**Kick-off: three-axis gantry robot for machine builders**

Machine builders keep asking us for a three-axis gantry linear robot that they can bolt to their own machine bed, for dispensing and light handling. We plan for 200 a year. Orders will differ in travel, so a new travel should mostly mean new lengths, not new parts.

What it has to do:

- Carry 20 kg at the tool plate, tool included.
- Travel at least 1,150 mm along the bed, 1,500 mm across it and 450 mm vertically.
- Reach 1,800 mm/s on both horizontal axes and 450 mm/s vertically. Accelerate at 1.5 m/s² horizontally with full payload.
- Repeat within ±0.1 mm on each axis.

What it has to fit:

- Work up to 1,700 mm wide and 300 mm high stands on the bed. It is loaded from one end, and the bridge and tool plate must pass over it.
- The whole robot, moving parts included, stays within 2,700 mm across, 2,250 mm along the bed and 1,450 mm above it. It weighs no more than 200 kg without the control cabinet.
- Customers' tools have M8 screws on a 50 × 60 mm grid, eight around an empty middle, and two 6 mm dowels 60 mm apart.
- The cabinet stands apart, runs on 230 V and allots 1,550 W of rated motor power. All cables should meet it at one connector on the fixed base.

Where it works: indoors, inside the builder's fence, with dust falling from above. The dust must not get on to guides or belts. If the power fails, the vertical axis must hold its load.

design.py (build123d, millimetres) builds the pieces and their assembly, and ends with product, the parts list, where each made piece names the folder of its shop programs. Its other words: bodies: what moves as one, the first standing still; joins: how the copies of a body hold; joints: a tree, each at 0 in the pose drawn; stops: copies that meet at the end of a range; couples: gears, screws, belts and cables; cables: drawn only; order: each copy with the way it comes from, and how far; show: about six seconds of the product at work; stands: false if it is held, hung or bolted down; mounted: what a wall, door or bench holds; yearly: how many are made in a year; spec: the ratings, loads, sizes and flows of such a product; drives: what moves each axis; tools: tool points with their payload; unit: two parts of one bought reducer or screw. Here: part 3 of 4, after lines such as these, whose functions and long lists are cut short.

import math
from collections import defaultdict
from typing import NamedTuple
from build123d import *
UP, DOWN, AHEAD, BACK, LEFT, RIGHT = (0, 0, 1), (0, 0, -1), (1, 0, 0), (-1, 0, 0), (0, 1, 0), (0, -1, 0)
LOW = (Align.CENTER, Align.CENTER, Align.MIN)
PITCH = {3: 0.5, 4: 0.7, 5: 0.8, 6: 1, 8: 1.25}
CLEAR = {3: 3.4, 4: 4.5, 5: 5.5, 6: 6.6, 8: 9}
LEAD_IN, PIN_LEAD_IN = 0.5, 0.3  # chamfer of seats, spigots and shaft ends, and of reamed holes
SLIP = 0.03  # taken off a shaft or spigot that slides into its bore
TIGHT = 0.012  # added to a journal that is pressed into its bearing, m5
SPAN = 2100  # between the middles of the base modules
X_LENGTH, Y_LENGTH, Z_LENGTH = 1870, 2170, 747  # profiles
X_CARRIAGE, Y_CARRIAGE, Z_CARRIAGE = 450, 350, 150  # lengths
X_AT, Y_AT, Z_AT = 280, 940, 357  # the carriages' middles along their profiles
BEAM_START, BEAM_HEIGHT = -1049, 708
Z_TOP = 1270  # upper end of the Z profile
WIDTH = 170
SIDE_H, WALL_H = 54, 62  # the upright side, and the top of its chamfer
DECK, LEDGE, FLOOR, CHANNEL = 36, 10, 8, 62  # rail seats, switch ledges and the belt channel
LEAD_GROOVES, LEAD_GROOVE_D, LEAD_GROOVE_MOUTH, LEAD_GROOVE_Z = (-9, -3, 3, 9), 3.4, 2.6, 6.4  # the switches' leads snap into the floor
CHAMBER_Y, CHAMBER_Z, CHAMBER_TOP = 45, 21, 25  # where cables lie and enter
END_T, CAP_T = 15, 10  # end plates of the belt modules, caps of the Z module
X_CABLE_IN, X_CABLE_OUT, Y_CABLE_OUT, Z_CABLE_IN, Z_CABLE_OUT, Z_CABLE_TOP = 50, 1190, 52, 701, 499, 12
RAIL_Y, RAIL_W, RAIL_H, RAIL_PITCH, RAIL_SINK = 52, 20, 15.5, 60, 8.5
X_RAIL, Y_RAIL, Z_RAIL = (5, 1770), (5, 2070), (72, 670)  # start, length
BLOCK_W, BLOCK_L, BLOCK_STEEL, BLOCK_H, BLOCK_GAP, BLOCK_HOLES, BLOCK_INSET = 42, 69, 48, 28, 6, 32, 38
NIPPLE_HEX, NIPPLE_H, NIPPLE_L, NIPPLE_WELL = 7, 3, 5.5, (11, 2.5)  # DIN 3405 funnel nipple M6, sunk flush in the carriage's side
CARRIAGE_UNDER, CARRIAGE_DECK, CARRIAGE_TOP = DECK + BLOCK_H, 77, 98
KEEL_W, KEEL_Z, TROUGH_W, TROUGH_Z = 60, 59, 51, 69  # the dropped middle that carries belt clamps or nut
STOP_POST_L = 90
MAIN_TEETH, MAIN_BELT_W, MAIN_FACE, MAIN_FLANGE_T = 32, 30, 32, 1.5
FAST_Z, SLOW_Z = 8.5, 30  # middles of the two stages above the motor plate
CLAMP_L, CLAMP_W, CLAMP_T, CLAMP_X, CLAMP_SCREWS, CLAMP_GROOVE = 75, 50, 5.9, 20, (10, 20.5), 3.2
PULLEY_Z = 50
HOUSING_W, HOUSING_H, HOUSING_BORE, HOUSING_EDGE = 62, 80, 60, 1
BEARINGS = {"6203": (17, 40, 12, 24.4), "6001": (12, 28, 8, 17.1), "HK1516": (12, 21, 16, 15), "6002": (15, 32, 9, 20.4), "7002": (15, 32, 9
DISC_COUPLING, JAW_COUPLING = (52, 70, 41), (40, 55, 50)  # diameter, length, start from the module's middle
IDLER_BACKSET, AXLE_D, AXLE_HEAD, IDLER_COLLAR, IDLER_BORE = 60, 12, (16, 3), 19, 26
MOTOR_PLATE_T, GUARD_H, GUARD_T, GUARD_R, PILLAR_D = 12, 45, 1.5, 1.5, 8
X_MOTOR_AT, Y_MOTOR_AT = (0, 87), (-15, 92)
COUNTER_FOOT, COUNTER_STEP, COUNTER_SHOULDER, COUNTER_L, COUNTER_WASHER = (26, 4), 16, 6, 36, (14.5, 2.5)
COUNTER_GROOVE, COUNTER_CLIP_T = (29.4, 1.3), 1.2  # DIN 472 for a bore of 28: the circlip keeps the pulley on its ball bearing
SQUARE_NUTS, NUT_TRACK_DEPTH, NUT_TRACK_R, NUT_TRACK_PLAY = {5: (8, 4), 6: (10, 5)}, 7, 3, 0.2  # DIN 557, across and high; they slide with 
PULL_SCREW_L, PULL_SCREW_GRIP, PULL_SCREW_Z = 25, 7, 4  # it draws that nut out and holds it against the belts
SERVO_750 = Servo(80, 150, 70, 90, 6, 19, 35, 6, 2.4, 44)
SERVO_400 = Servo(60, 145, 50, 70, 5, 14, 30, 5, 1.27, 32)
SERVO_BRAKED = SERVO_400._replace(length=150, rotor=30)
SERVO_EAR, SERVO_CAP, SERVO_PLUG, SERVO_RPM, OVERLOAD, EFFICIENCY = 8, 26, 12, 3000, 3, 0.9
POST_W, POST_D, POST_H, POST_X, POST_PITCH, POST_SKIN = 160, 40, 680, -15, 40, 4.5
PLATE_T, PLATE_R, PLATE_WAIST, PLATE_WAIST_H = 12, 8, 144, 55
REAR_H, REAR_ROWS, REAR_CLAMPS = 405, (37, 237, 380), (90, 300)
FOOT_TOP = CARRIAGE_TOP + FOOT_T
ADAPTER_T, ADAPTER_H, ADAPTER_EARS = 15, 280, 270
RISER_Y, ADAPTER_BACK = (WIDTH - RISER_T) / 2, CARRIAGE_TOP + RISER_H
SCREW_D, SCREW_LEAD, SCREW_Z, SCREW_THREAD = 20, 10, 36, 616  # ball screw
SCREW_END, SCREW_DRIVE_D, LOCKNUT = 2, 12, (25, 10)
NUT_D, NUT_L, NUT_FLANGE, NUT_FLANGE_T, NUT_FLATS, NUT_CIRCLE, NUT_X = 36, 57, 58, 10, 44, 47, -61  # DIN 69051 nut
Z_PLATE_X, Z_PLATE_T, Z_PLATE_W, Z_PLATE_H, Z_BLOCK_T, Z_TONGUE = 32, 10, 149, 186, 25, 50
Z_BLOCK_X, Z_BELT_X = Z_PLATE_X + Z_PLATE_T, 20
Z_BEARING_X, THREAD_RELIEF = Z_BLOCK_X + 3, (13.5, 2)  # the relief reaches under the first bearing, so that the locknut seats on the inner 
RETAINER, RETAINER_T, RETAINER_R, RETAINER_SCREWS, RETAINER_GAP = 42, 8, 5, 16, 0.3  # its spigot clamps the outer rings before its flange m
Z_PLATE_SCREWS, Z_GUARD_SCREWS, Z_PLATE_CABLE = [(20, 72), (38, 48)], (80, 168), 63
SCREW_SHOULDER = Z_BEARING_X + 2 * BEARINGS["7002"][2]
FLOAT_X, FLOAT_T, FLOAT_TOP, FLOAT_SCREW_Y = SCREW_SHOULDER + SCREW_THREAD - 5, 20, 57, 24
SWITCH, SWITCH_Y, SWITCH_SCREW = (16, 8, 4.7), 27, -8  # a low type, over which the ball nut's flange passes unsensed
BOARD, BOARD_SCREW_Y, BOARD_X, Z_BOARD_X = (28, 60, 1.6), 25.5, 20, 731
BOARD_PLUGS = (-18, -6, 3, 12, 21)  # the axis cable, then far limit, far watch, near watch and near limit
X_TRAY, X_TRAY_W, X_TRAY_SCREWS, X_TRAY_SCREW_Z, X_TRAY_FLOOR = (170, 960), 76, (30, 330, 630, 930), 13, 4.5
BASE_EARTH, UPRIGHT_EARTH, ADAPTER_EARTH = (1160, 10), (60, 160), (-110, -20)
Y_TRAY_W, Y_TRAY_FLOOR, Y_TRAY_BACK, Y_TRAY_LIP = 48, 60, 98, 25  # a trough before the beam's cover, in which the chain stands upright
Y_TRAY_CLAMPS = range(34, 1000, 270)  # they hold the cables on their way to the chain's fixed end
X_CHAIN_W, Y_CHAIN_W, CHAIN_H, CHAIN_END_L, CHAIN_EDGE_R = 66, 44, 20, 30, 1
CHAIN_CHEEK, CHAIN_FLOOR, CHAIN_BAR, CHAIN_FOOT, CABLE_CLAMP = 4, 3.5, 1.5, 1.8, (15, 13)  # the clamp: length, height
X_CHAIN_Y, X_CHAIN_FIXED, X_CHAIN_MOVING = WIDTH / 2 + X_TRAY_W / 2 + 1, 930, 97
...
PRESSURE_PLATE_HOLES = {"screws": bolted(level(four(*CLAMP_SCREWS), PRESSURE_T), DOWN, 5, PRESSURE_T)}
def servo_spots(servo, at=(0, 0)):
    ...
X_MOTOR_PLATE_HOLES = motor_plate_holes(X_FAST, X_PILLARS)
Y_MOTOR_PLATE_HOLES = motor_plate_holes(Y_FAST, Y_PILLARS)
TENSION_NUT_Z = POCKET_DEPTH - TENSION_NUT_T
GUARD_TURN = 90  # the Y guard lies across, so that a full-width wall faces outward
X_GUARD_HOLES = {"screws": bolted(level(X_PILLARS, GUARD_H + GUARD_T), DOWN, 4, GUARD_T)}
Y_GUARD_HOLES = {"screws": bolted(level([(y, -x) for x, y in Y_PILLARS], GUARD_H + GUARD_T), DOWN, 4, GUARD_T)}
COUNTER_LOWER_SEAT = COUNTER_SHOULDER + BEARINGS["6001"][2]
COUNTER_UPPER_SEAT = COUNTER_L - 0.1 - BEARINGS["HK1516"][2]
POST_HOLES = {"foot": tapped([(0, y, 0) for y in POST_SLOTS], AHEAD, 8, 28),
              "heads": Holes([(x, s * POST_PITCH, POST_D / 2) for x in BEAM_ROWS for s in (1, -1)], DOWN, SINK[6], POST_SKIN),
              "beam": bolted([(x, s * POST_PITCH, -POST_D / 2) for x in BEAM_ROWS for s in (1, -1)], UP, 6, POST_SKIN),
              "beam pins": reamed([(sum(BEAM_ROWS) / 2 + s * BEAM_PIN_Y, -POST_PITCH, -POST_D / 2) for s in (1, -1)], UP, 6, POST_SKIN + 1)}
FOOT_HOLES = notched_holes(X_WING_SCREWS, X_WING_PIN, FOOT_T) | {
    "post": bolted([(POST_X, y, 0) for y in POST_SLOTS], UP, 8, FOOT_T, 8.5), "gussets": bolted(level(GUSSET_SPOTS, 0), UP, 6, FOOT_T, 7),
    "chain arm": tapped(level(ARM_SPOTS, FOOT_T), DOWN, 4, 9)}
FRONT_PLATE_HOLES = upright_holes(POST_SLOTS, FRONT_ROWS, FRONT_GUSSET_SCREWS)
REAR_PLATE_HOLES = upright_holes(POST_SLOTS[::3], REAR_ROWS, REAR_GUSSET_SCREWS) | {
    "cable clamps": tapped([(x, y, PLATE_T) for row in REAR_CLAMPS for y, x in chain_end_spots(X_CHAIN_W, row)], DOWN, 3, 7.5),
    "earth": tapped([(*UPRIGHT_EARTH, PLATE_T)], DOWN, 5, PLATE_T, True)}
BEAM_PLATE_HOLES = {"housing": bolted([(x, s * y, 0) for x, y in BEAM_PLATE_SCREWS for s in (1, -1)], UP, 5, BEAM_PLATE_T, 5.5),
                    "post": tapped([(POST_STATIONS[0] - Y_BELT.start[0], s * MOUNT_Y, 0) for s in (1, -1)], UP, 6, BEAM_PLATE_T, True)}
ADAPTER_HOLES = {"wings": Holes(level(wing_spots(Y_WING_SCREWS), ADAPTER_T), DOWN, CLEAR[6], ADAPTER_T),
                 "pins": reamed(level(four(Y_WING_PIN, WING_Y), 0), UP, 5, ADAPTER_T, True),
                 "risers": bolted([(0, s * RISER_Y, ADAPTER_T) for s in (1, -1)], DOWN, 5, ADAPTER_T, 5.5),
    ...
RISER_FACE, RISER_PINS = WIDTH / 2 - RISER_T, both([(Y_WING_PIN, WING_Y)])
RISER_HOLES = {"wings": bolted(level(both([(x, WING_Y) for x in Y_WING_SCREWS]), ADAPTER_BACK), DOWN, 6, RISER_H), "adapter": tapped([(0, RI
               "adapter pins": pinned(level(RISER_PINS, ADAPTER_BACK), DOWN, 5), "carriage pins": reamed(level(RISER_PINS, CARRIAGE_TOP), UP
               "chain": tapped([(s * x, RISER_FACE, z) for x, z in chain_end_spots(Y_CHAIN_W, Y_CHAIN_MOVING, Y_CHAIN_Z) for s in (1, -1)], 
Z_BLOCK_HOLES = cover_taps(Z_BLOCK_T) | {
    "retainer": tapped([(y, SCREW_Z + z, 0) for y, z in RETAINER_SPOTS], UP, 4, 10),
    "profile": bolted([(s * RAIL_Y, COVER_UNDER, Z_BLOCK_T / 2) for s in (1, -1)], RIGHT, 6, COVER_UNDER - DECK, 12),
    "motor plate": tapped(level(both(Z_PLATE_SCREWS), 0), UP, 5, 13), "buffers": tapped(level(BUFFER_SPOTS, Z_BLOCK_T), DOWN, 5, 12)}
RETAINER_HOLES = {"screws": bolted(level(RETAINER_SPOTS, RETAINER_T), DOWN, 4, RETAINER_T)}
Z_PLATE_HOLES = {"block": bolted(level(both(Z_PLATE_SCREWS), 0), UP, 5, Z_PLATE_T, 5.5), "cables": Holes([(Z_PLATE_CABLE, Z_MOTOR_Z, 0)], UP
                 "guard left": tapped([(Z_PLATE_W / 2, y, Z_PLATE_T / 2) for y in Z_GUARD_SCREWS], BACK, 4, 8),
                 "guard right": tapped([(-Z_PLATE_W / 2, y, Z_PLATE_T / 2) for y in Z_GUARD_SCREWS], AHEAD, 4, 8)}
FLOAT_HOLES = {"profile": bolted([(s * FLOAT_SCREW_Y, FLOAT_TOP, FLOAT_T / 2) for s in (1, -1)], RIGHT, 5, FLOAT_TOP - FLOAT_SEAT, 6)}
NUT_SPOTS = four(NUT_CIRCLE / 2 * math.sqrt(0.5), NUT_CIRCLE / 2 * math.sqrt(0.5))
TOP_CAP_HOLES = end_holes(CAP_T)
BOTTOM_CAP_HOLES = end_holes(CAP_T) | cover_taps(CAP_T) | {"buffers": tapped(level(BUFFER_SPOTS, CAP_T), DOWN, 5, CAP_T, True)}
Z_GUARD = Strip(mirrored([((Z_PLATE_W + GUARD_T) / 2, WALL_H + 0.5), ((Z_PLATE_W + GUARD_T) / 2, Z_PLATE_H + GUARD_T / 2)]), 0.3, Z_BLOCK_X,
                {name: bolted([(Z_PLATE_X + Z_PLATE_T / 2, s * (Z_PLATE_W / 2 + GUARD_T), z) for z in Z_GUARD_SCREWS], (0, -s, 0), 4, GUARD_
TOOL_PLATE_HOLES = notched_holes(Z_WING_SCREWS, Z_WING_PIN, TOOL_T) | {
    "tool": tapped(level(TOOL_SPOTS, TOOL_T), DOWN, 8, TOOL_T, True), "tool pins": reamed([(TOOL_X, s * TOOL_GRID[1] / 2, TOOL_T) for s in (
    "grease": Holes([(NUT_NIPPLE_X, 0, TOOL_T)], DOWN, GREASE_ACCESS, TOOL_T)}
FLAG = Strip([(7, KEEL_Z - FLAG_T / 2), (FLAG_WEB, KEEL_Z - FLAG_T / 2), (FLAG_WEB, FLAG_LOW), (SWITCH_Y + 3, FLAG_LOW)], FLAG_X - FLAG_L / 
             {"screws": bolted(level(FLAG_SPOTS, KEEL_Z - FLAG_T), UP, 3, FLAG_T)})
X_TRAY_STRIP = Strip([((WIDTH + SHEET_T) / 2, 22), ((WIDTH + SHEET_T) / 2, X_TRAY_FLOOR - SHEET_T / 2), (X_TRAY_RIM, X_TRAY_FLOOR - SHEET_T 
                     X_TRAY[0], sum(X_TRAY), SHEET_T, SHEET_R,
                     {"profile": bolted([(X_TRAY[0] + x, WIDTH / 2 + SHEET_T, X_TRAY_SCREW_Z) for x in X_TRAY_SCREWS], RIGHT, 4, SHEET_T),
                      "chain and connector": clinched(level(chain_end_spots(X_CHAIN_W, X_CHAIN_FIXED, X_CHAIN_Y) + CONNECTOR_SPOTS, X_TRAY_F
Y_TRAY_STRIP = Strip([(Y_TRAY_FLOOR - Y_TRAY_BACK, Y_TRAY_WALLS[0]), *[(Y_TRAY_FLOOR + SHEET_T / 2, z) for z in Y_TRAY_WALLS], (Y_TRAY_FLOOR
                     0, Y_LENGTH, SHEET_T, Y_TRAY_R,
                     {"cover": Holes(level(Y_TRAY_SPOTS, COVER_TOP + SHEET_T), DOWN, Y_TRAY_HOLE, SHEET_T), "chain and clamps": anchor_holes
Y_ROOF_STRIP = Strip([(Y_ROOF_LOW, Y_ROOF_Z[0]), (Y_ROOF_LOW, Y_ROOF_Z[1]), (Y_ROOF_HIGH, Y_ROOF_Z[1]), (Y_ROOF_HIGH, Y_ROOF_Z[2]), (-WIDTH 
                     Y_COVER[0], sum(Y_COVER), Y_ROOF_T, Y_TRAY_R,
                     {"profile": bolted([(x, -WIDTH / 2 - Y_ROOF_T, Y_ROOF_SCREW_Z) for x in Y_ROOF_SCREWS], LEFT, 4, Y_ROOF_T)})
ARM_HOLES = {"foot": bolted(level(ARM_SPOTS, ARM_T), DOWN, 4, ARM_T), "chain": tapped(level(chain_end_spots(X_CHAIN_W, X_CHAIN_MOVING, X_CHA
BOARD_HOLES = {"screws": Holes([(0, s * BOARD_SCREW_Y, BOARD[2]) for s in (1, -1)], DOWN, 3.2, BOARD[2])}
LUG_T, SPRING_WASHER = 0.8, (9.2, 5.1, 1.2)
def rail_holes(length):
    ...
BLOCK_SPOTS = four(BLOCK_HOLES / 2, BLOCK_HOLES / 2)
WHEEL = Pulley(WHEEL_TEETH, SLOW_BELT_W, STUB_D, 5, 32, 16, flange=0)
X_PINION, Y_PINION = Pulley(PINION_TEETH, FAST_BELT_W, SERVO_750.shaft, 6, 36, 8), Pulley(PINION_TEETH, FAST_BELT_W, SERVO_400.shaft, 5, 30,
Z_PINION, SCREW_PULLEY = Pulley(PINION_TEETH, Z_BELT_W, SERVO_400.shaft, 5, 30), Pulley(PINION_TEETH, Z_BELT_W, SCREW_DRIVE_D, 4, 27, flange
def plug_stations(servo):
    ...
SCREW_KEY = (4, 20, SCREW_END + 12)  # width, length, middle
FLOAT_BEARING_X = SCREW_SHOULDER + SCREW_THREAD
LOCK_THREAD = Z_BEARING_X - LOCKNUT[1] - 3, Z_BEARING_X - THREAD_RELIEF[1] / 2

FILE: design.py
def make_ball_screw():
    journal, (lock, relief), end = BEARINGS["7002"][0], LOCK_THREAD, FLOAT_BEARING_X + 13
    with BuildPart() as screw:  # the ball thread at its major diameter
        add(turned([(0, SCREW_END), (SCREW_DRIVE_D - 1, SCREW_END), (SCREW_DRIVE_D, SCREW_END + LEAD_IN), (SCREW_DRIVE_D, lock), (journal, lock), (journal, relief),
                    (THREAD_RELIEF[0], relief), (THREAD_RELIEF[0], relief + THREAD_RELIEF[1]), (journal + TIGHT, relief + THREAD_RELIEF[1]), (journal + TIGHT, SCREW_SHOULDER), (SCREW_D, SCREW_SHOULDER),
                    (SCREW_D, FLOAT_BEARING_X), (journal + TIGHT, FLOAT_BEARING_X), (journal + TIGHT, end - LEAD_IN), (journal - 1, end), (0, end)]))
        add(groove(journal, FLOAT_BEARING_X + BEARINGS["6002"][2] + CIRCLIPS[journal][1]), mode=Mode.SUBTRACT)
        with Locations(key_place(SCREW_DRIVE_D, SCREW_KEY[0], SCREW_KEY[2])):
            add(parallel_key(*SCREW_KEY[:2]), mode=Mode.SUBTRACT)
    return screw.part


NUT_HOLES = {"flange": bolted(level(NUT_SPOTS, -NUT_FLANGE_T), UP, 6, NUT_FLANGE_T), "nipple": tapped([(0, NUT_FLATS / 2, -NUT_FLANGE_T / 2)], RIGHT, 6, NIPPLE_L + 2)}


def make_ball_nut():
    with BuildPart() as nut:
        with BuildSketch():
            Circle(NUT_FLANGE / 2)
            Rectangle(NUT_FLANGE, NUT_FLATS, mode=Mode.INTERSECT)
        extrude(amount=-NUT_FLANGE_T)
        Cylinder(NUT_D / 2 - SLIP / 2, NUT_L - NUT_FLANGE_T, align=LOW)
        Hole(SCREW_D / 2 + 0.2)
        drill(NUT_HOLES)
    return nut.part


def make_locknut():
    with BuildPart() as nut:
        add(turned([(15, 0), (LOCKNUT[0], 0), (LOCKNUT[0], LOCKNUT[1] - 1), (20, LOCKNUT[1] - 1), (20, LOCKNUT[1]), (15, LOCKNUT[1])]))
        with PolarLocations(LOCKNUT[0] / 2, 4):
            Box(4, 4, 2 * LOCKNUT[1], mode=Mode.SUBTRACT)
    return nut.part


SWITCH_HOLES = {"screw": Holes([(SWITCH_SCREW, 0, SWITCH[2])], DOWN, 3.2, SWITCH[2], sink=(6, 1.7))}


def make_proximity_switch():
    with BuildPart() as switch:
        with Locations((SWITCH[1] / 2, 0, 0)):
            Box(*SWITCH, align=(Align.MAX, Align.CENTER, Align.MIN))
        drill(SWITCH_HOLES)
    return switch.part


def chain_end_holes(width, height):
    return {"screws": Holes(level(chain_end_spots(width), height), DOWN, CLEAR[3], height, sink=(6, height - CHAIN_FOOT))}


def chain_end(width, length=CHAIN_END_L, height=CHAIN_H):
    with BuildPart() as end:
        Box(length, width, height, align=LOW)
        fillet(end.edges().filter_by(Axis.X), CHAIN_EDGE_R)
        with Locations((0, 0, CHAIN_FLOOR)):
            Box(length, width - 2 * CHAIN_CHEEK, height - CHAIN_FLOOR - CHAIN_BAR, align=LOW, mode=Mode.SUBTRACT)
        drill(chain_end_holes(width, height))
    return end.part


CONNECTOR_HOLES = {"feet": bolted(level(four(*CONNECTOR_SCREWS), 4), DOWN, 3, 4)}


def make_base_connector():
    with BuildPart() as hood:
        Box(*CONNECTOR, align=LOW)
        fillet(hood.edges().filter_by(Axis.Z), 4)
        Box(CONNECTOR[0] + 22, CONNECTOR[1], 4, align=LOW)
        with Locations(frame((0, CONNECTOR[1] / 2, CONNECTOR_MOUTH[2]), AHEAD, LEFT)):
            Box(*CONNECTOR_MOUTH[:2], 16, mode=Mode.SUBTRACT)  # the cabinet's plug goes in from the side, clear of the chain
            with GridLocations(5.5, 7, 14, 3):
                with Locations((0, 0, -8)):
                    Cylinder(1.25, 6, align=LOW)
        drill(CONNECTOR_HOLES)
    return hood.part


# ---------------------------------------------------------------- putting it together

PLACES, BODIES, JOINS, GROUPS = defaultdict(list), defaultdict(list), [], defaultdict(int)


def spot(at, point=(0, 0, 0)):
    return [round(c, 3) for c in (at * Pos(point)).position]


def heading(at, way):
    return [round(c, 6) for c in (at * Pos(way)).position - at.position]


def put(piece, body, places, way=UP, travel=60):
    """A step of the order: copies of a piece on a body. They come from way, in the frame of the first."""
    first = len(PLACES[piece]) + 1
    names = [f"{piece}-{first + k}" for k in range(len(places))]
    PLACES[piece] += places
    BODIES[body] += names
    return {"put": names, "from": heading(places[0], way), "travel": travel}


def last(piece):
    return f"{piece}-{len(PLACES[piece])}"


def joined(step, other, how):
    JOINS.extend([name, other, how] for name in step["put"])
    return step


def together(step, other):
    return step | {"put": step["put"] + other["put"]}


def group(title, steps, at, way, travel):
    """Steps that are done aside, and the one that brings their result in."""
    GROUPS[title] += 1
    name = f"{title} {GROUPS[title]}"
    return [{"group": name, "steps": steps}, {"put": ["@" + name], "from": heading(at, way), "travel": travel}]


def screw_name(kind, size, length):
    """Screws that are too short to stay stretched, or that only set something, come with a locking patch."""
    patched = (size, length) in ((3, 5), (3, 6), (4, 6), (4, 8), (4, 10), (4, 12), (4, PULL_SCREW_L), (6, 14), (6, 16))
    return f"{kind} screw M{size}x{length}" + (", thread lock" if patched else "")


def screws(body, at, holes, length, kind="Cap"):
    size = max(size for size in CLEAR if size < holes.d)
    way, sunk = Vector(holes.way), holes.sink[1] if holes.sink else 0
    return put(screw_name(kind, size, length), body, [at * facing(Vector(mouth) + way * sunk, -way) for mouth in holes.spots], UP, length + sunk + 10)


def dowels(body, at, holes, length, piece):
    """A round dowel and a diamond pin."""
    way, size, (first, second) = Vector(holes.way), f"{round(holes.d)}x{length}", [Vector(mouth) for mouth in holes.spots[:2]]
    pins = [put(f"{kind} {size}", body, [at * frame(mouth + way * holes.depth, first - second, -way)], UP, length) for kind, mouth in (("Dowel", first), ("Diamond pin", second))]
    return joined(together(*pins), last(piece), "press")


def bearing(name, inner_body, outer_body, at, way=UP, travel=60):
    return together(put(f"Inner ring {name}", inner_body, [at], way, travel), put(f"Outer ring {name}", outer_body, [at]))


def seated(name, side, piece):
    JOINS.append([last(f"{side} ring {name}"), last(piece), "press"])


def key(body, at, keyway, shaft):
    d, width, length, middle = keyway
    return joined(put(f"Key {width}x{length}", body, [at * key_place(d, width, middle)], UP, 15), last(shaft), "press")  # a P9 keyway, drawn size on size


def pulley(piece, kind, body, at, way=UP):
    lock = at * facing((kind.key_top + 6, 0, kind.screw_z), AHEAD)
    return [put(piece, body, [at], way), put(screw_name("Set", 4, 6), body, [lock], UP, 10)]


def belt(piece, body, at):
    """A main belt is threaded through its module. A short one is laid round its flanged pulley while the other is still off."""
    return {"put": put(piece, body, [at])["put"], "in_place": "threaded"}


def nipples(body, at, *tables, sunk=0):
    return [put("Grease nipple", body, [at * facing(p, -Vector(holes.way)) * Pos(0, 0, -sunk) for p in holes.spots], UP, 15) for holes in tables]


def buffers(body, at, z, way):
    return put("Buffer", body, [at * facing((*p, z), way) for p in BUFFER_SPOTS], UP, 25)


def far_side(holes):
    return holes._replace(spots=[Vector(p) + Vector(holes.way) * holes.depth for p in holes.spots], way=-Vector(holes.way))


def grommets(piece, body, at, holes, wall):
    return joined(put(piece, body, [at * facing(p, -Vector(holes.way)) for p in holes.spots], UP, 10), last(wall), "press")  # drawn as squeezed in its hole


class Module(NamedTuple):
    axis: str
    at: Location
    profile: str
    holes: dict
    body: str
    moving: str
    length: float
    rail: tuple
    carriage: float
    middle: float

    @property
    def slide(self):
        return self.at * Pos(self.middle, 0, 0)

    @property
    def near(self):
        return self.at * frame((0, 0, 0), RIGHT, BACK)

    def across(self, x, z=0):
        return self.at * frame((x, 0, z), LEFT, AHEAD)


BEAM_BACK = END_T + X_AT + POST_X + POST_D / 2
LEFT_BASE = Module("X", frame((-SPAN / 2, END_T, 0), LEFT, UP), "Left base profile", LEFT_PROFILE_HOLES, "frame", "bridge", X_LENGTH, X_RAIL, X_CARRIAGE, X_AT)
RIGHT_BASE = LEFT_BASE._replace(at=frame((SPAN / 2, END_T, 0), LEFT, UP), profile="Right base profile", holes=RIGHT_PROFILE_HOLES)
BEAM = Module("Y", frame((BEAM_START, BEAM_BACK, BEAM_HEIGHT), AHEAD, LEFT), "Beam profile", BEAM_PROFILE_HOLES, "bridge", "saddle", Y_LENGTH, Y_RAIL, Y_CARRIAGE, Y_AT)
COLUMN = Module("Z", frame((BEAM_START + Y_AT, BEAM_BACK + ADAPTER_BACK + ADAPTER_T, Z_TOP), DOWN, LEFT), "Z profile", Z_PROFILE_HOLES, "saddle", "z slide", Z_LENGTH, Z_RAIL, Z_CARRIAGE, Z_AT)
LEFT_CASE, RIGHT_CASE = [module.at * frame((X_BELT.start[0], 0, PULLEY_Z), BACK, LEFT) for module in (LEFT_BASE, RIGHT_BASE)]
BEAM_CASE = BEAM.at * frame((Y_BELT.start[0], 0, PULLEY_Z), AHEAD, RIGHT)
PLATE_TOP = HOUSING_W / 2 + MOTOR_PLATE_T

def guideway(module):
    at, body, (start, length) = module.at, module.body, module.rail
    steps = [put(module.profile, body, [at]), *[dowels(body, at, module.holes[end], 20, module.profile) for end in ("near pins", "far pins")]]
    for side in (1, -1):
        rail = at * Pos(start, side * RAIL_Y, DECK)
        steps += [put(f"{module.axis} rail", body, [rail]), screws(body, rail, rail_holes(length)["screws"], 16)]
    blocks = [module.slide * Pos(x, y, DECK) for x, y in block_places(module.carriage)]
    return steps + [put(f"{module.axis} ball block", module.moving, blocks, AHEAD, module.length)]


def sensors(module, stations, board):
    body, steps = module.body, []
    for x in stations:
        at = module.at * Pos(x, SWITCH_Y, LEDGE)
        steps += [put("Proximity switch", body, [at], UP, 90), screws(body, at, SWITCH_HOLES["screw"], 8, "Button")]
    steps += [put("Junction board", body, [board], UP, 90), screws(body, board, BOARD_HOLES["screws"], 6, "Button")]
    return steps


def cable_ways(module):
    """A grommet in each hole that a cable passes."""
    lead = module.holes["lead way"]
    ways = [("Bundle grommet", module.holes[name]) for name in ("cable ways", "motor cables") if name in module.holes] + [("Lead grommet", far_side(lead))]
    if module.axis != "X":  # there the lead shares the bundle's hole
        ways.append(("Lead grommet", lead))
    return [grommets(piece, module.body, module.at, holes, module.profile) for piece, holes in ways]


def carriage(module, holes, leading=True):
    """The right X carriage only follows: it has no dowels and no flag."""
    at, body, piece = module.slide, module.moving, f"{module.axis} carriage"
    steps = [put(piece, body, [at]), *nipples(body, at, holes["left nipples"], holes["right nipples"], sunk=NIPPLE_H)]
    if "glides" in holes:
        steps.append(joined(put("Cover glide", body, [at * Pos(p) for p in holes["glides"].spots], UP, 30), last(piece), "press"))
    if leading:
        steps += [dowels(body, at, holes["pins"], 20, piece), put("Switch flag", body, [at], DOWN, 20), screws(body, at, FLAG.holes["screws"], 6, "Button")]
    return group("carriage", steps, at, UP, 100) + [screws(body, at, holes["blocks"], 12)]


def drive_head(module, case, piece, shaft, turning, sleeved):
    body, at = module.body, module.at * Pos((module.at.inverse() * case).position)
    rotor = [put(piece, turning, [case]), key(turning, case, MAIN_KEYWAY, piece), put("Main pulley", turning, [case], UP, 110)]
    steps = [put(f"{module.axis} pulley housing", body, [at])]
    ends = []
    for side, way in ((1, UP), (-1, DOWN)):
        face = case * facing((0, 0, side * HOUSING_W / 2), way)
        cap = "Bearing sleeve" if sleeved and side == 1 else "Bearing cap"
        rotor.append(bearing("6203", turning, body, face * Pos(0, 0, -SPIGOT_L), UP, 70))
        ends.append(put(cap, body, [face], UP, 70))
        seated("6203", "Inner", piece)
        if cap == "Bearing cap":
            ends.append(screws(body, face, BEARING_CAP_HOLES["screws"], 16))
    steps += group("pulley shaft", rotor, case, UP, 120) + ends + [key(turning, case, keyway, piece) for keyway in shaft.keys[1:]]
    steps += [put("Drive end plate", body, [module.near], DOWN, 30), screws(body, module.near, DRIVE_END_HOLES["housing"], 20), buffers(body, module.near, 0, DOWN)]
    return group("drive head", steps, module.at, BACK, 40) + [screws(body, module.near, DRIVE_END_HOLES["profile"], 20)]


def idler_place(module):
    return module.at * frame((module.length - IDLER_BACKSET, 0, PULLEY_Z), AHEAD, RIGHT)


def idler_end(module, turning):
    body, at, far = module.body, idler_place(module), module.across(module.length)
    wheel = [put("Idler pulley", turning, [at]), put("Idler sleeve", body, [at], UP, 50)]
    for side, way in ((1, UP), (-1, DOWN)):
        wheel.append(bearing("6002", body, turning, at * facing((0, 0, side * IDLER_SEAT), way), UP, 20))
        seated("6002", "Outer", "Idler pulley")
        wheel.append(joined(put("Idler spacer", body, [at * facing((0, 0, side * IDLER_FACE), way)], UP, 10), last("Idler sleeve"), "press"))
    fork = [put("Idler fork", body, [at * Rot(-90, 0, 0)]), *group("idler wheel", wheel, at, BACK, 60), put("Idler axle", body, [at], UP, 80),
            joined(put("Circlip 12", body, [at * Pos(0, 0, AXLE_GROOVE_Z - 1.05)], DOWN, 10), last("Idler axle"), "snap"),
            put(screw_name("Set", 4, 6), body, [at * Rot(-90, 0, 0) * Pos(FORK_HOLES["lock"].spots[0])], UP, 20)]
    end = [put("Idler end plate", body, [far]), put("Stop post", body, [far * facing((*p, 0), DOWN) for p in BUFFER_SPOTS], UP, 20),
           screws(body, far, IDLER_END_HOLES["posts"], 20), buffers(body, far, -STOP_POST_L, DOWN)]
    return [*group("idler", fork, module.at, UP, 100), *group("idler end", end, far, UP, 130), screws(body, far, IDLER_END_HOLES["profile"], 20),
            screws(body, far, IDLER_END_HOLES["jacks"], 35), put("Set screw M6x25", body, [far * Pos(0, PULLEY_Z, END_T)], UP, 40)]


def main_belt(module, loop):
    """An open length with both ends in the clamp, drawn as a closed loop on the fixed body"""
    clamp = module.slide * Pos(0, 0, TROUGH_Z)
    pads = [clamp * Pos(s * CLAMP_X, 0, CLAMP_T) for s in (-1, 1)]  # one on each end of the belt
    return [put("Belt clamp", module.moving, [clamp], UP, 40), belt(f"{module.axis} main belt", module.body, module.at * frame((0, 0, 0), AHEAD, RIGHT) * loop.place(0)),
            put("Pressure plate", module.moving, pads, UP, 40), *[screws(module.moving, at, PRESSURE_PLATE_HOLES["screws"], 20) for at in pads]]


def cover(module, piece, holes):
    return [put(piece, module.body, [module.at], UP, 40), screws(module.body, module.at, holes["ends"], 8, "Button")]


def reduction(module, case, servo, slow, fast, pinion, holes, guard, guard_holes):
    axis, body = module.axis, module.body
    shaft, counter, rotor = [f"{axis.lower()} {part}" for part in ("shaft", "counter", "rotor")]
    base, top = case * Pos(0, 0, HOUSING_W / 2), case * Pos(0, 0, PLATE_TOP)
    axle, motor = top * Pos(*fast.start), base * Pos(*fast.end)
    stator, spindle = motor * Rot(0, 0, SERVO_TURN[axis]), motor * Rot(0, 0, fast.second_turn)
    seat = [put(f"{axis} motor plate", body, [base]), put("Tension nut", body, [base * Pos(*fast.start, TENSION_NUT_Z)], DOWN, 15), screws(body, base, holes["pull screw"], PULL_SCREW_L),
            put("Guard pillar", body, [top * Pos(p) for p in holes["guard"].spots], UP, 10), screws(body, base, holes["guard"], 16)]
    unit = [together(put(f"{axis} motor", body, [stator]), put(f"{axis} motor rotor", rotor, [spindle])), *pulley(f"{axis} pinion", pinion, rotor, spindle * Pos(0, 0, MOTOR_PLATE_T + FAST_Z))]
    steps = [*group("motor plate", seat, case, UP, 70), screws(body, base, holes["housing"], 16), *group("motor", unit, case, DOWN, 50),
             put(f"Square nut M{servo.screw}", body, [motor * Pos(*p, MOTOR_PLATE_T - NUT_TRACK_DEPTH) for p in servo_spots(servo)], UP, 20), screws(body, stator, servo_holes(servo), 18),
             put("Counter axle", body, [axle], UP, 50), belt(f"{axis} motor belt", body, top * fast.place(FAST_Z))]
    double = [put("Counter pulley", counter, [axle * Rot(0, 0, fast.turn)]), put("Counter sleeve", body, [axle * Pos(0, 0, COUNTER_LOWER_SEAT)], UP, 40),
              bearing("6001", body, counter, axle * Pos(0, 0, COUNTER_SHOULDER), DOWN, 20),
              joined(put("Bore circlip 28", counter, [axle * Pos(0, 0, COUNTER_SHOULDER - (COUNTER_GROOVE[1] + COUNTER_CLIP_T) / 2)], DOWN, 10), last("Counter pulley"), "snap"),
              bearing("HK1516", body, counter, axle * Pos(0, 0, COUNTER_UPPER_SEAT), UP, 30)]
    seated("6001", "Outer", "Counter pulley"), seated("HK1516", "Outer", "Counter pulley")
    steps += [*group("counter pulley", double, case, UP, 50), put("Counter washer", body, [axle * Pos(0, 0, COUNTER_L)], UP, 20),
              put("Cap screw M6x50", body, [axle * Pos(0, 0, COUNTER_L + COUNTER_WASHER[1])]),
              belt(f"{axis} wheel belt", body, top * slow.place(SLOW_Z)), *pulley("Wheel pulley", WHEEL, shaft, top * Pos(0, 0, SLOW_Z))]
    return steps + [put(f"{axis} belt guard", body, [top * guard]), screws(body, top * guard, guard_holes["screws"], 8, "Button")]


def servo_holes(servo):
    return bolted(level(servo_spots(servo), -SERVO_EAR), UP, servo.screw, SERVO_EAR)


def clinch_nuts(body, at, holes, sheet):
    return joined(put("Clinch nut", body, [at * facing(p, holes.way) for p in far_side(holes).spots], UP, 10), last(sheet), "press")


def earth_stud(body, at, wires=1):
    """A lug for each wire, on a spot that is masked from the anodising."""
    lugs, top = [put("Earth lug", body, [at * Pos(0, 0, k * LUG_T) * Rot(0, 0, 180 * k)], UP, 20) for k in range(wires)], at * Pos(0, 0, wires * LUG_T)
    return lugs + [put("Spring washer", body, [top], UP, 20), put("Cap screw M5x10", body, [top * Pos(0, 0, SPRING_WASHER[2])], UP, 20)]


def chain_anchor(piece, body, at, length):
    """A chain's end or a cable clamp, with its screws."""
    width, height = X_CHAIN_W if piece.startswith("X") else Y_CHAIN_W, CHAIN_H if piece.endswith("end") else CABLE_CLAMP[1]
    return [put(piece, body, [at], UP, 25), screws(body, at, chain_end_holes(width, height)["screws"], length, "Button")]


def left_base():
    module, at = LEFT_BASE, LEFT_BASE.at
    connector, earth = at * Pos(CONNECTOR_X, X_CHAIN_Y, X_TRAY_FLOOR), at * frame((BASE_EARTH[0], WIDTH / 2, BASE_EARTH[1]), BACK, LEFT)
    return [*guideway(module), *cable_ways(module), *sensors(module, X_SWITCHES, at * Pos(BOARD_X, 0, LEDGE)), *carriage(module, X_CARRIAGE_HOLES),
            *drive_head(module, LEFT_CASE, "X drive shaft", X_DRIVE_SHAFT, "x shaft", True), *idler_end(module, "left idler"), *main_belt(module, X_BELT),
            *reduction(module, LEFT_CASE, SERVO_750, X_SLOW, X_FAST, X_PINION, X_MOTOR_PLATE_HOLES, Pos(), X_GUARD_HOLES),
            *cover(module, "Base cover", X_COVER_HOLES),  # after the short belts are tight: the key for their pull screw lies over the end plate
            *group("tray", [put("X chain tray", "frame", [at]), clinch_nuts("frame", at, X_TRAY_STRIP.holes["chain and connector"], "X chain tray")], at, LEFT, 20),
            screws("frame", at, X_TRAY_STRIP.holes["profile"], 8, "Button"),
            put("Base connector", "frame", [connector]), screws("frame", connector, CONNECTOR_HOLES["feet"], 8, "Button"),
            *earth_stud("frame", earth),
            *chain_anchor("X chain end", "frame", at * Pos(X_CHAIN_FIXED, X_CHAIN_Y, X_TRAY_FLOOR), 6)]


def right_base():
    module = RIGHT_BASE
    return [*guideway(module), *carriage(module, X_CARRIAGE_HOLES, False), *drive_head(module, RIGHT_CASE, "X slave shaft", X_SLAVE_SHAFT, "x shaft", False),
            *idler_end(module, "right idler"), *main_belt(module, X_BELT), *cover(module, "Base cover", X_COVER_HOLES)]


def cross_shaft():
    disc, jaw = LEFT_CASE * frame((0, 0, -DISC_COUPLING[2]), AHEAD, DOWN), RIGHT_CASE * Pos(0, 0, JAW_COUPLING[2])
    # For a new spider or disc pack the inner hubs slide back along the tube, which then lifts out with both bases in place.
    JOINS.extend([[hubs, other, "clamp"] for hubs, shaft in (("Disc coupling hubs-1", "X drive shaft-1"), ("Jaw coupling hubs-1", "X slave shaft-1")) for other in (shaft, "Synchronising shaft-1")])
    return [together(put("Disc coupling hubs", "x shaft", [disc], UP, 40), put("Disc coupling pack", "x shaft", [disc])),
            put("Synchronising shaft", "x shaft", [LEFT_CASE * Pos(0, 0, -SPAN / 2)], DOWN, 40),
            together(put("Jaw coupling hubs", "x shaft", [jaw], DOWN, 40), put("Jaw coupling spider", "x shaft", [jaw]))]


def y_tray():
    at = BEAM.at
    aside = [put("Y chain tray", "bridge", [at]), clinch_nuts("bridge", at, Y_TRAY_STRIP.holes["chain and clamps"], "Y chain tray")]
    for piece, stations in (("Y cable clamp", Y_TRAY_CLAMPS), ("Y chain end", [Y_CHAIN_FIXED])):
        for x in stations:
            aside += chain_anchor(piece, "bridge", at * frame((x, Y_TRAY_FLOOR, Y_CHAIN_Z), AHEAD, RIGHT), 6)
    return [*group("tray", aside, at, UP, 30), screws("bridge", at, Y_TRAY_STRIP.holes["cover"], 5, "Button")]


def beam():
    module, at = BEAM, BEAM.at
    plate_at = at * Pos(Y_BELT.start[0], 0, 0)
    return [*guideway(module), *cable_ways(module), *sensors(module, Y_SWITCHES, at * Pos(BOARD_X, 0, LEDGE)), *carriage(module, Y_CARRIAGE_HOLES),
            *drive_head(module, BEAM_CASE, "Y drive shaft", Y_DRIVE_SHAFT, "y shaft", True), put("Beam end plate", "bridge", [plate_at], DOWN, 20), screws("bridge", plate_at, BEAM_PLATE_HOLES["housing"], 12),
            *idler_end(module, "beam idler"), *main_belt(module, Y_BELT),
            *reduction(module, BEAM_CASE, SERVO_400, Y_SLOW, Y_FAST, Y_PINION, Y_MOTOR_PLATE_HOLES, Rot(0, 0, GUARD_TURN), Y_GUARD_HOLES),
            *cover(module, "Beam cover", Y_COVER_HOLES), *y_tray(),
            put("Beam roof", "bridge", [at], RIGHT, 30), screws("bridge", at, Y_ROOF_STRIP.holes["profile"], 8, "Button"),
            *[dowels("bridge", at, module.holes[f"{side} post pins"], 20, module.profile) for side in ("left", "right")]]


def post_place(module):
    return module.slide * frame((POST_X, 0, FOOT_TOP), UP, BACK)


def rear_place(module):
    return module.slide * frame((POST_X + POST_D / 2, 0, FOOT_TOP), LEFT, AHEAD)


def ribbed_plate(side, at, holes):
    ribs = [at * frame((s * POST_PITCH + PLATE_T / 2, 0, PLATE_T), UP, BACK) for s in (1, -1)]
    nuts = [at * frame((x, y, -POST_SKIN), LEFT, UP) for x, y, _ in holes["post"].spots]
    steps = [put(f"{side} plate", "bridge", [at]), put(f"{side} gusset", "bridge", ribs, AHEAD, 20), screws("bridge", at, holes["gussets"], 20)]
    return [put("Slot nut", "bridge", nuts, BACK, POST_H), *group("ribbed plate", steps, at, UP, 30), screws("bridge", at, holes["post"], 16)]


def upright(module):
    post, foot = post_place(module), module.slide * Pos(0, 0, CARRIAGE_TOP)
    bolts = [post * Pos(x, y, z + POST_SKIN) for x, y, z in POST_HOLES["beam"].spots]
    return [put("Post", "bridge", [post], UP, 30), put(screw_name("Cap", 6, 14), "bridge", bolts, UP, 50),
            *ribbed_plate("Front", module.slide * frame((POST_X - POST_D / 2, 0, FOOT_TOP), RIGHT, BACK), FRONT_PLATE_HOLES), *ribbed_plate("Rear", rear_place(module), REAR_PLATE_HOLES),
            put("Foot", "bridge", [foot], DOWN, 20), screws("bridge", foot, FOOT_HOLES["post"], 30), screws("bridge", foot, FOOT_HOLES["gussets"], 20)]


def bridge():
    arm = LEFT_BASE.slide * Pos(0, 0, FOOT_TOP)
    steps = group("bridge", beam() + upright(LEFT_BASE) + upright(RIGHT_BASE), Pos(), UP, 200)
    for module in (LEFT_BASE, RIGHT_BASE):
        for side in (1, -1):  # the beam is overhead, so these come in from the side
            row = FOOT_HOLES["wings"]._replace(spots=[p for p in FOOT_HOLES["wings"].spots if p[1] * side > 0])
            names = screws("bridge", module.slide * Pos(0, 0, CARRIAGE_TOP), row, 20)["put"]
            steps.append({"put": names, "path": [[0, 0, 40], heading(module.at, (0, side * 200, 0))]})
    hung = [put("X chain arm", "bridge", [arm]), *chain_anchor("X chain end", "bridge", arm * frame((X_CHAIN_MOVING, X_CHAIN_Y, 0), AHEAD, DOWN), 8)]
    steps += [*group("chain arm", hung, arm, UP, 40), screws("bridge", arm, ARM_HOLES["foot"], 12, "Button")]
    for row in REAR_CLAMPS:
        steps += chain_anchor("X cable clamp", "bridge", rear_place(LEFT_BASE) * Pos(0, row, PLATE_T) * Rot(0, 0, 90), 8)
    return steps + earth_stud("bridge", rear_place(LEFT_BASE) * Pos(REAR_PLATE_HOLES["earth"].spots[0]) * Rot(0, 0, -90), 2)


def screw_unit():
    body, turning = "saddle", "z screw"
    axis, block, base, floating = COLUMN.across(0, SCREW_Z), COLUMN.across(Z_BLOCK_X), COLUMN.across(Z_PLATE_X), COLUMN.across(FLOAT_X)
    nut = axis * Pos(0, 0, Z_AT + NUT_X)
    retainer = axis * frame((0, 0, Z_BLOCK_X - RETAINER_GAP), AHEAD, DOWN)
    steps = [together(put("Ball screw", turning, [axis]), put("Ball nut", "z slide", [nut])), *nipples("z slide", nut, NUT_HOLES["nipple"]),
             put("Nut bracket", "z slide", [COLUMN.across(Z_AT + NUT_X)], UP, 420), screws("z slide", nut, NUT_HOLES["flange"], 20), put("Z bearing block", body, [block], DOWN, 80)]
    # The matched pair stands back to back and has its preload ground in: the locknut clamps the inner rings solid, and then the retainer the outer ones.
    for x in (SCREW_SHOULDER - BEARINGS["7002"][2], Z_BEARING_X):
        steps.append(bearing("7002", turning, body, axis * Pos(0, 0, x), DOWN, 80))
        seated("7002", "Inner", "Ball screw")
    steps += [put("Locknut", turning, [axis * Pos(0, 0, Z_BEARING_X - LOCKNUT[1])], DOWN, 50), put("Z bearing retainer", body, [retainer], UP, 50), screws(body, retainer, RETAINER_HOLES["screws"], 16),
              put("Z motor plate", body, [base], DOWN, 50), screws(body, base, Z_PLATE_HOLES["block"], 16),
              grommets("Bundle grommet", body, base, far_side(Z_PLATE_HOLES["cables"]), "Z motor plate"), buffers(body, block, Z_BLOCK_T, UP),
              key(turning, axis, (SCREW_DRIVE_D, *SCREW_KEY), "Ball screw"), bearing("6002", turning, body, axis * Pos(0, 0, FLOAT_BEARING_X), UP, 30)]
    seated("6002", "Inner", "Ball screw")
    steps += [joined(put("Circlip 15", turning, [axis * Pos(0, 0, FLOAT_BEARING_X + BEARINGS["6002"][2] + 0.05)], UP, 10), "Ball screw-1", "snap"), put("Z floating block", body, [floating], UP, 30)]
    return group("screw unit", steps, COLUMN.at, UP, 110) + [screws(body, block, Z_BLOCK_HOLES["profile"], 50), screws(body, floating, FLOAT_HOLES["profile"], 50)]


Z_MOTOR = COLUMN.at * frame((Z_BLOCK_X, 0, Z_MOTOR_Z), LEFT, BACK)
Z_BOARD = COLUMN.at * Pos(Z_BOARD_X, 0, LEDGE) * Rot(0, 0, 180)


def adapter_unit(at):
    """The adapter with its two risers; the upper one carries the Y chain's moving end and a clamp for its cables."""
    body, steps = COLUMN.body, [put("Adapter plate", COLUMN.body, [at])]
    for turn, hung in ((0, ()), (180, (("Y chain end", Y_CHAIN_MOVING), ("Y cable clamp", -Y_CHAIN_MOVING)))):
        place = BEAM.slide * Rot(0, 0, turn)
        riser = [put("Riser", body, [place]), dowels(body, place, RISER_HOLES["adapter pins"], 20, "Riser")]
        for piece, x in hung:
            riser += chain_anchor(piece, body, BEAM.slide * frame((x, -RISER_FACE, Y_CHAIN_Z), AHEAD, LEFT), 8)
        steps += group("riser", riser, at, DOWN, 30)
    return group("adapter", steps + [screws(body, at, ADAPTER_HOLES["risers"], 20)], at, DOWN, 30)


def column():
    module, at, body = COLUMN, COLUMN.at, COLUMN.body
    bottom, tool, adapter = module.across(Z_LENGTH), module.slide * Pos(0, 0, CARRIAGE_TOP), BEAM.slide * Pos(0, 0, ADAPTER_BACK)
    spindle = Z_MOTOR * Rot(0, 0, -Z_BELT.second_turn)
    steps = [*guideway(module), *cable_ways(module), *sensors(module, Z_SWITCHES, Z_BOARD), dowels(body, at, Z_PROFILE_HOLES["adapter pins"], 20, module.profile), *screw_unit(),
             *carriage(module, Z_CARRIAGE_HOLES), screws("z slide", module.slide, Z_CARRIAGE_HOLES["nut"], 20),
             *group("bottom cap", [put("Z bottom cap", body, [bottom]), buffers(body, bottom, 0, DOWN)], bottom, UP, 40), screws(body, bottom, BOTTOM_CAP_HOLES["profile"], 16), *cover(module, "Z cover", Z_COVER_HOLES)]
    motor = [together(put("Z motor", body, [Z_MOTOR]), put("Z motor rotor", "z rotor", [spindle])), *pulley("Z pinion", Z_PINION, "z rotor", spindle * Pos(0, 0, Z_BLOCK_X - Z_BELT_X))]
    steps += [*group("motor", motor, Z_MOTOR, DOWN, 40), screws(body, Z_MOTOR, servo_holes(SERVO_BRAKED), 25),
              put("Flange nut", body, [Z_MOTOR * Pos(*p, Z_PLATE_T) for p in servo_spots(SERVO_BRAKED)], UP, 40), belt("Z motor belt", body, module.across(0) * Z_BELT.place(Z_BELT_X)),
              *pulley("Screw pulley", SCREW_PULLEY, "z screw", module.across(Z_BELT_X, SCREW_Z), DOWN),
              put("Z belt guard", body, [at], UP, 140), *[screws(body, at, holes, 8, "Button") for holes in Z_GUARD.holes.values()],
              put("Z top cap", body, [module.near], UP, 20), screws(body, module.near, TOP_CAP_HOLES["profile"], 16),
              put("Tool plate", "z slide", [tool], UP, 20), screws("z slide", tool, TOOL_PLATE_HOLES["wings"], 16),
              *adapter_unit(adapter), screws(body, adapter, ADAPTER_HOLES["upper screws"], 30), screws(body, adapter, ADAPTER_HOLES["lower screws"], 20)]
    return [*group("z unit", steps, adapter, UP, 110), screws(body, adapter, ADAPTER_HOLES["wings"], 75), *earth_stud(body, adapter * Pos(*ADAPTER_EARTH, ADAPTER_T) * Rot(0, 0, -90))]


SERVO_TURN = {"X": 180, "Y": 90}  # the plugs face away from the shaft end
ORDER = left_base() + cross_shaft() + group("right base", right_base(), Pos(), AHEAD, 100) + bridge() + column()

# ---------------------------------------------------------------- cables

POWER_D, ENCODER_D, SENSOR_D, SWITCH_LEAD_D, EARTH_D, CHAIN_BAND_D = 7, 6, 5, 3, 2.5, 7
CABLE_HEIGHT, CABLE_GAP, LUG_MOUTH, LUG_AXIS = CHAIN_FLOOR + POWER_D / 2, 1, 9, 2.1
PLUG_Z = LEDGE + 4  # the board's sockets


def lanes(*sizes):
    """Cables side by side, each with room to slide."""
    width = sum(sizes) + CABLE_GAP * (len(sizes) - 1)
    return [sum(sizes[:k]) + k * CABLE_GAP + (d - width) / 2 for k, d in enumerate(sizes)]


# They take 46.5 of the X chain's 58 and 25.5 of the Y chain's 36; the rest is for the tool's lead or hose.
X_LANES, Y_LANES = lanes(POWER_D, ENCODER_D, POWER_D, ENCODER_D, SENSOR_D, SENSOR_D, EARTH_D), lanes(POWER_D, ENCODER_D, SENSOR_D, EARTH_D)


def run(body, at, corners, d):
    """Stations of a cable that is bent at three diameters in its corners."""
    points = [Vector(corner) for corner in corners]
    ways = [(b - a).normalized() for a, b in zip(points, points[1:])]
    stations = [(points[0], ways[0])]
    for corner, before, after in zip(points[1:], ways, ways[1:]):
        lead = 3 * d * math.tan(math.radians(before.get_angle(after)) / 2)
        stations += [(corner - before * lead, before), (corner + after * lead, after)]
    stations.append((points[-1], ways[-1]))
    return [[body, spot(at, point), heading(at, way)] for point, way in stations]


def cable(d, finish, *legs):
    return {"d": d, "finish": finish, "through": [station for body, at, corners in legs for station in run(body, at, corners, d)]}


def switch_leads(module, stations):
    """Each lies in its own groove of the floor, from its switch to the board."""
    leads, face, tail = [], BOARD[0] / 2, SWITCH[1] / 2 - SWITCH[0]
    for x, plug, lane in zip(stations, BOARD_PLUGS[1:], LEAD_GROOVES):
        x, low = x + tail, LEDGE + SWITCH_LEAD_D / 2
        corners = [(x, SWITCH_Y, LEDGE + SWITCH[2] / 2), (x - 10, SWITCH_Y, low)]
        if module.axis == "Z":  # back along the floor, under the nut and the floating block
            corners += [(x - 10, -lane, low - 2), (x + 12, -lane, LEAD_GROOVE_Z), (FLOAT_X + FLOAT_T - 2, -lane, LEAD_GROOVE_Z), (FLOAT_X + FLOAT_T + 6, -lane, low - 1),
                        (Z_BOARD_X - face - 5, -plug, PLUG_Z), (Z_BOARD_X - face, -plug, PLUG_Z)]
        else:
            corners += [(x - 25, lane, low - 2), (x - 40, lane, LEAD_GROOVE_Z), (BOARD_X + face + 42, lane, LEAD_GROOVE_Z), (BOARD_X + face + 24, lane, low - 1.5),
                        (BOARD_X + face + 6, plug, PLUG_Z), (BOARD_X + face, plug, PLUG_Z)]
        leads.append(cable(SWITCH_LEAD_D, "black rubber", (module.body, module.at, corners)))
    return leads


def board_tail(hole):
    """From a belt module's board, over the switch leads and under the belt, into the lead way."""
    return [(BOARD_X + BOARD[0] / 2, BOARD_PLUGS[0], PLUG_Z), (hole, BOARD_PLUGS[0], PLUG_Z + 2.2), (hole, MAIN_BELT_W / 2 - 2, PLUG_Z + 2.2), (hole, CHANNEL / 2 - 3, CHAMBER_Z)]


def x_cables():
    face, socket_end = X_BELT.start[0] + SERVO_750.flange / 2 + SERVO_PLUG, CONNECTOR_X + CONNECTOR[0] / 2
    height, routes = PULLEY_Z + X_MOTOR_AT[1], []
    for d, finish, plug, (drop, outside, shift, lane, out) in zip((POWER_D, ENCODER_D), (ORANGE, BLACK_CORD), plug_stations(SERVO_750), ((-6, 107, -3.4, 58, 128), (3, 114, 3.6, 67, 118))):
        y = HOUSING_W / 2 + plug
        routes.append(cable(d, finish, ("frame", LEFT_BASE.at, [
            (face, y, height), (drop, y, height), (drop, outside, height), (drop, outside, CHAMBER_Z), (X_CABLE_IN + shift, outside, CHAMBER_Z), (X_CABLE_IN + shift, lane, CHAMBER_Z),
            (X_CABLE_OUT - shift, lane, CHAMBER_Z), (X_CABLE_OUT - shift, out, CHAMBER_Z), (socket_end, out, CHAMBER_Z)])))
    low = CHAMBER_Z - 4.2
    corners = board_tail(X_CABLE_IN) + [(X_CABLE_IN, CHAMBER_Y + 4, CHAMBER_Z), (X_CABLE_OUT, CHAMBER_Y, low), (X_CABLE_OUT, 108, low), (socket_end, 108, low)]
    return routes + [cable(SENSOR_D, GREY, ("frame", LEFT_BASE.at, corners))]


def base_chain(lane):
    """From the base connector into the X chain, and out of it along the foot and up the rear plate."""
    y, low, hung, high = X_CHAIN_Y + lane, X_TRAY_FLOOR + CABLE_HEIGHT, FOOT_TOP - CABLE_HEIGHT, FOOT_TOP + CABLE_HEIGHT
    wall, turn = POST_X + POST_D / 2 + PLATE_T + CABLE_HEIGHT, X_CARRIAGE / 2 - 15 + lane
    fixed = ("frame", LEFT_BASE.at, [(CONNECTOR_X - CONNECTOR[0] / 2, X_CHAIN_Y + 0.8 * lane, low + 4), (X_CHAIN_FIXED + CHAIN_END_L, y, low), (X_CHAIN_FIXED - CHAIN_END_L / 2, y, low)])
    return fixed, [(X_CHAIN_MOVING - CHAIN_END_L / 2, y, hung), (X_CHAIN_MOVING + 25, y, hung), (X_CHAIN_MOVING + 55, y, high),
                   (turn, y, high), (turn, -lane, high), (wall, -lane, high), (wall, -lane, FOOT_TOP + REAR_H + 10)]


def on_bridge(at, points):
    """Points of another frame, in that of the left carriage."""
    return [tuple((LEFT_BASE.slide.inverse() * at * Pos(point)).position) for point in points]


def y_cables():
    routes, x, face = [], Y_BELT.start[0] + Y_MOTOR_AT[0], PULLEY_Z + Y_MOTOR_AT[1] + SERVO_400.flange / 2 + SERVO_PLUG
    for d, finish, lane, plug, out in zip((POWER_D, ENCODER_D), (ORANGE, BLACK_CORD), X_LANES[:2], plug_stations(SERVO_400), (36, 22)):
        fixed, corners = base_chain(lane)
        y = -HOUSING_W / 2 - plug
        routes.append(cable(d, finish, fixed, ("bridge", LEFT_BASE.slide, corners + on_bridge(BEAM.at, [(x, WIDTH / 2 + 55, face + out), (x, y, face + out), (x, y, face)]))))
    fixed, corners = base_chain(X_LANES[5])
    tail = [(Y_CABLE_OUT, WIDTH / 2 + 25, CHAMBER_Z), (Y_CABLE_OUT, CHANNEL / 2 + 6, CHAMBER_Z)] + board_tail(Y_CABLE_OUT)[::-1]
    return routes + [cable(SENSOR_D, GREY, fixed, ("bridge", LEFT_BASE.slide, corners + on_bridge(BEAM.at, tail)))]


def beam_chain(lane):
    """From the rear plate, round the beam's end and through the clamps of its trough into the Y chain."""
    x, y, z = Y_COVER[0] - 23, Y_TRAY_FLOOR - CABLE_HEIGHT, Y_CHAIN_Z + lane
    return on_bridge(BEAM.at, [(x, WIDTH / 2 + 25, z), (x, y, z), (Y_CHAIN_FIXED + CHAIN_END_L / 2, y, z)])


def round_adapter(lane):
    """Out of the Y chain and along the upper riser, to the bend round the adapter's ear."""
    y, z = CABLE_HEIGHT - RISER_FACE, Y_CHAIN_Z + lane
    return [(Y_CHAIN_MOVING + CHAIN_END_L / 2, y, z), (lane - ADAPTER_EARS / 2 - 22, y, z)]


def earth_wires():
    """From the base connector to the frame and to the bridge, and from there on to the Z unit."""
    (x, z), side, (fixed, corners) = BASE_EARTH, X_CHAIN_Y - X_LANES[-1], base_chain(X_LANES[-1])
    base = [(CONNECTOR_X + CONNECTOR[0] / 2, side + 2, z), (x - 45, side + 2, z), (x - 25, WIDTH / 2 + LUG_AXIS, z), (x - LUG_MOUTH, WIDTH / 2 + LUG_AXIS, z)]
    wall, y, z = POST_X + POST_D / 2 + PLATE_T + LUG_AXIS, UPRIGHT_EARTH[0], FOOT_TOP + UPRIGHT_EARTH[1]
    lug, (turn, _, high) = [(wall, y, z - 25), (wall, y, z - LUG_MOUTH)], corners[3]
    onward = [(wall + LUG_T, y, z + LUG_MOUTH), (wall + LUG_T, y, FOOT_TOP + REAR_H + 10)] + beam_chain(Y_LANES[-1])
    (u, v), face, saddle = ADAPTER_EARTH, ADAPTER_BACK + ADAPTER_T + LUG_AXIS, round_adapter(Y_LANES[-1])
    saddle += [(*saddle[-1][:2], face), (u, saddle[-1][1], face), (u, v - LUG_MOUTH, face)]
    return [cable(EARTH_D, EARTH, ("frame", LEFT_BASE.at, base)),
            cable(EARTH_D, EARTH, fixed, ("bridge", LEFT_BASE.slide, corners[:4] + [(turn, y, high + 9), (wall + 20, y, high + 9)] + lug)),
            cable(EARTH_D, EARTH, ("bridge", LEFT_BASE.slide, onward), ("saddle", BEAM.slide, saddle))]


def z_cables():
    routes, face = [], SERVO_BRAKED.flange / 2 + SERVO_PLUG
    power, encoder = [Z_BLOCK_X - z for z in plug_stations(SERVO_BRAKED)]
    inside = {POWER_D: (-3.4, 0, 41.7, power, -3.3), ENCODER_D: (3.6, 0.9, 48.3, encoder, 3.3), SENSOR_D: (0.9, -4.2, CHAMBER_Y, None, None)}
    for (d, (shift, rise, chamber, plug, step)), finish, x_lane, lane in zip(inside.items(), (ORANGE, BLACK_CORD, GREY), X_LANES[2:5], Y_LANES):
        fixed, corners = base_chain(x_lane)
        moving = [tuple((COLUMN.at.inverse() * BEAM.slide * Pos(point)).position) for point in round_adapter(lane)]
        x, z = Z_CABLE_OUT + shift, CHAMBER_Z + rise
        moving += [(x, moving[-1][1], z), (x, chamber, z)]
        if plug:
            y, z = Z_PLATE_CABLE, Z_MOTOR_Z + step
            moving += [(x - 80, chamber, 11), (Z_CABLE_TOP, chamber, 11), (Z_CABLE_TOP, chamber, WALL_H), (Z_CABLE_TOP, y, z), (plug, y, z), (plug, face - 1, z)]
        else:
            moving += [(Z_CABLE_IN, chamber + 4, CHAMBER_Z), (Z_CABLE_IN, -BOARD_PLUGS[0], CHAMBER_Z - 1), (Z_BOARD_X - BOARD[0] / 2, -BOARD_PLUGS[0], PLUG_Z)]
        routes.append(cable(d, finish, fixed, ("bridge", LEFT_BASE.slide, corners + beam_chain(lane)), ("saddle", COLUMN.at, moving)))
    return routes


def chain_bands(module, fixed, moving, across, width, way):
    """An energy chain as its two side bands, between the middles of its ends"""
    bands = []
    for side in (1, -1):
        offset = Vector(AHEAD) * way * CHAIN_END_L / 2 + Vector(across) * side * (width - CHAIN_BAND_D) / 2
        ends = [(module.body, module.at, fixed, way), (module.moving, module.slide, moving, -way)]
        bands.append({"d": CHAIN_BAND_D, "finish": "black plastic", "through": [[body, spot(at, Vector(end) + offset), heading(at, (sign, 0, 0))] for body, at, end, sign in ends]})
    return bands


ORANGE, BLACK_CORD, GREY, EARTH = "orange rubber", "black rubber", "grey rubber", "green and yellow plastic"
CABLES = [*x_cables(), *y_cables(), *z_cables(), *earth_wires(),
          *switch_leads(LEFT_BASE, X_SWITCHES), *switch_leads(BEAM, Y_SWITCHES), *switch_leads(COLUMN, Z_SWITCHES),
          *chain_bands(LEFT_BASE, (X_CHAIN_FIXED, X_CHAIN_Y, X_TRAY_FLOOR + CHAIN_H / 2), (X_CHAIN_MOVING, X_CHAIN_Y, FOOT_TOP - CHAIN_H / 2), LEFT, X_CHAIN_W, -1),
          *chain_bands(BEAM, (Y_CHAIN_FIXED, Y_TRAY_FLOOR - CHAIN_H / 2, Y_CHAIN_Z), (Y_CHAIN_MOVING, CHAIN_H / 2 - RISER_FACE, Y_CHAIN_Z), UP, Y_CHAIN_W, 1)]


# ---------------------------------------------------------------- the list of pieces

EXTRUDED, PLATE, SHEET, STEEL, STAINLESS = "aluminium 6063-T6", "aluminium 6061-T6", "aluminium 5052-H32", "steel C45", "stainless steel 304"
SILVER, BLACK, BRIGHT, BLACKENED = "anodised aluminium", "black anodised", "stainless steel", "blackened steel"
MADE = [
    (EXTRUDED, SILVER, ["Left base profile", "Right base profile", "Beam profile", "Z profile", "Base cover", "Beam cover", "Z cover", "X carriage", "Y carriage", "Z carriage", "Post"]),
    (PLATE, SILVER, ["Drive end plate", "Idler end plate", "Stop post", "X pulley housing", "Y pulley housing", "Bearing cap", "Bearing sleeve", "Idler fork", "Counter sleeve", "Belt clamp", "Pressure plate",
                     "Guard pillar", "Beam end plate", "Z bearing block", "Z bearing retainer", "Z floating block", "Nut bracket"]),
    (PLATE, BLACK, ["X motor plate", "Y motor plate", "Z motor plate", "Foot", "Front plate", "Rear plate", "Front gusset", "Rear gusset", "Adapter plate", "Riser", "Z top cap", "Z bottom cap", "Tool plate", "X chain arm"]),
    (STEEL, BLACKENED, ["X drive shaft", "X slave shaft", "Y drive shaft", "Idler axle", "Idler sleeve", "Idler spacer", "Counter axle", "Counter washer", "Tension nut"]),
    (STAINLESS, BRIGHT, ["X belt guard", "Y belt guard", "Z belt guard"]),
    ("galvanised steel DX51D", "zinc steel", ["X chain tray"]), (SHEET, SILVER, ["Y chain tray", "Beam roof"]),  # both trays are softer than their clinch nuts
    ("stainless steel 430", BRIGHT, ["Synchronising shaft"]), ("steel DC01", "zinc steel", ["Switch flag"]), ("acetal (POM)", "white plastic", ["Cover glide"]), ("FR4", "green plastic", ["Junction board"])]


def thread(d, start, end, male=False, pitch=None):
    return {"male": male, "d": d, "pitch": pitch or PITCH[d], "from": list(start), "to": list(end)}


def bought(name, material, finish, grams, **more):
    return {"bought": name, "material": material, "finish": finish, "grams": round(grams, 1)} | more


def guide(axis, length):
    name = f"profile rail 20 x 15.5 with two low carriages greased from the top, {length} long, 14 kN"
    taps = [thread(5, (*p, BLOCK_H), (*p, BLOCK_H - 7)) for p in BLOCK_SPOTS]
    return {f"{axis} rail": bought(name, "bearing steel", "ground steel", 2.1 * length), f"{axis} ball block": bought(name, "bearing steel", "ground steel", 240, threads=taps)}


def servo_pieces(axis, name, grams):
    return {f"{axis} motor": bought(name, "aluminium", "black paint", 0.75 * grams), f"{axis} motor rotor": bought(name, "steel", "bright steel", 0.25 * grams)}


def pulley_piece(kind, grams):
    tap = thread(4, (kind.hub / 2, 0, kind.screw_z), (kind.key_top + 0.3, 0, kind.screw_z))
    return bought(f"timing pulley HTD 5M, {kind.teeth} teeth, {kind.belt} mm belt, bore {kind.bore} with keyway" + ("" if kind.flange else ", no flanges"), "aluminium", SILVER, grams, threads=[tap])
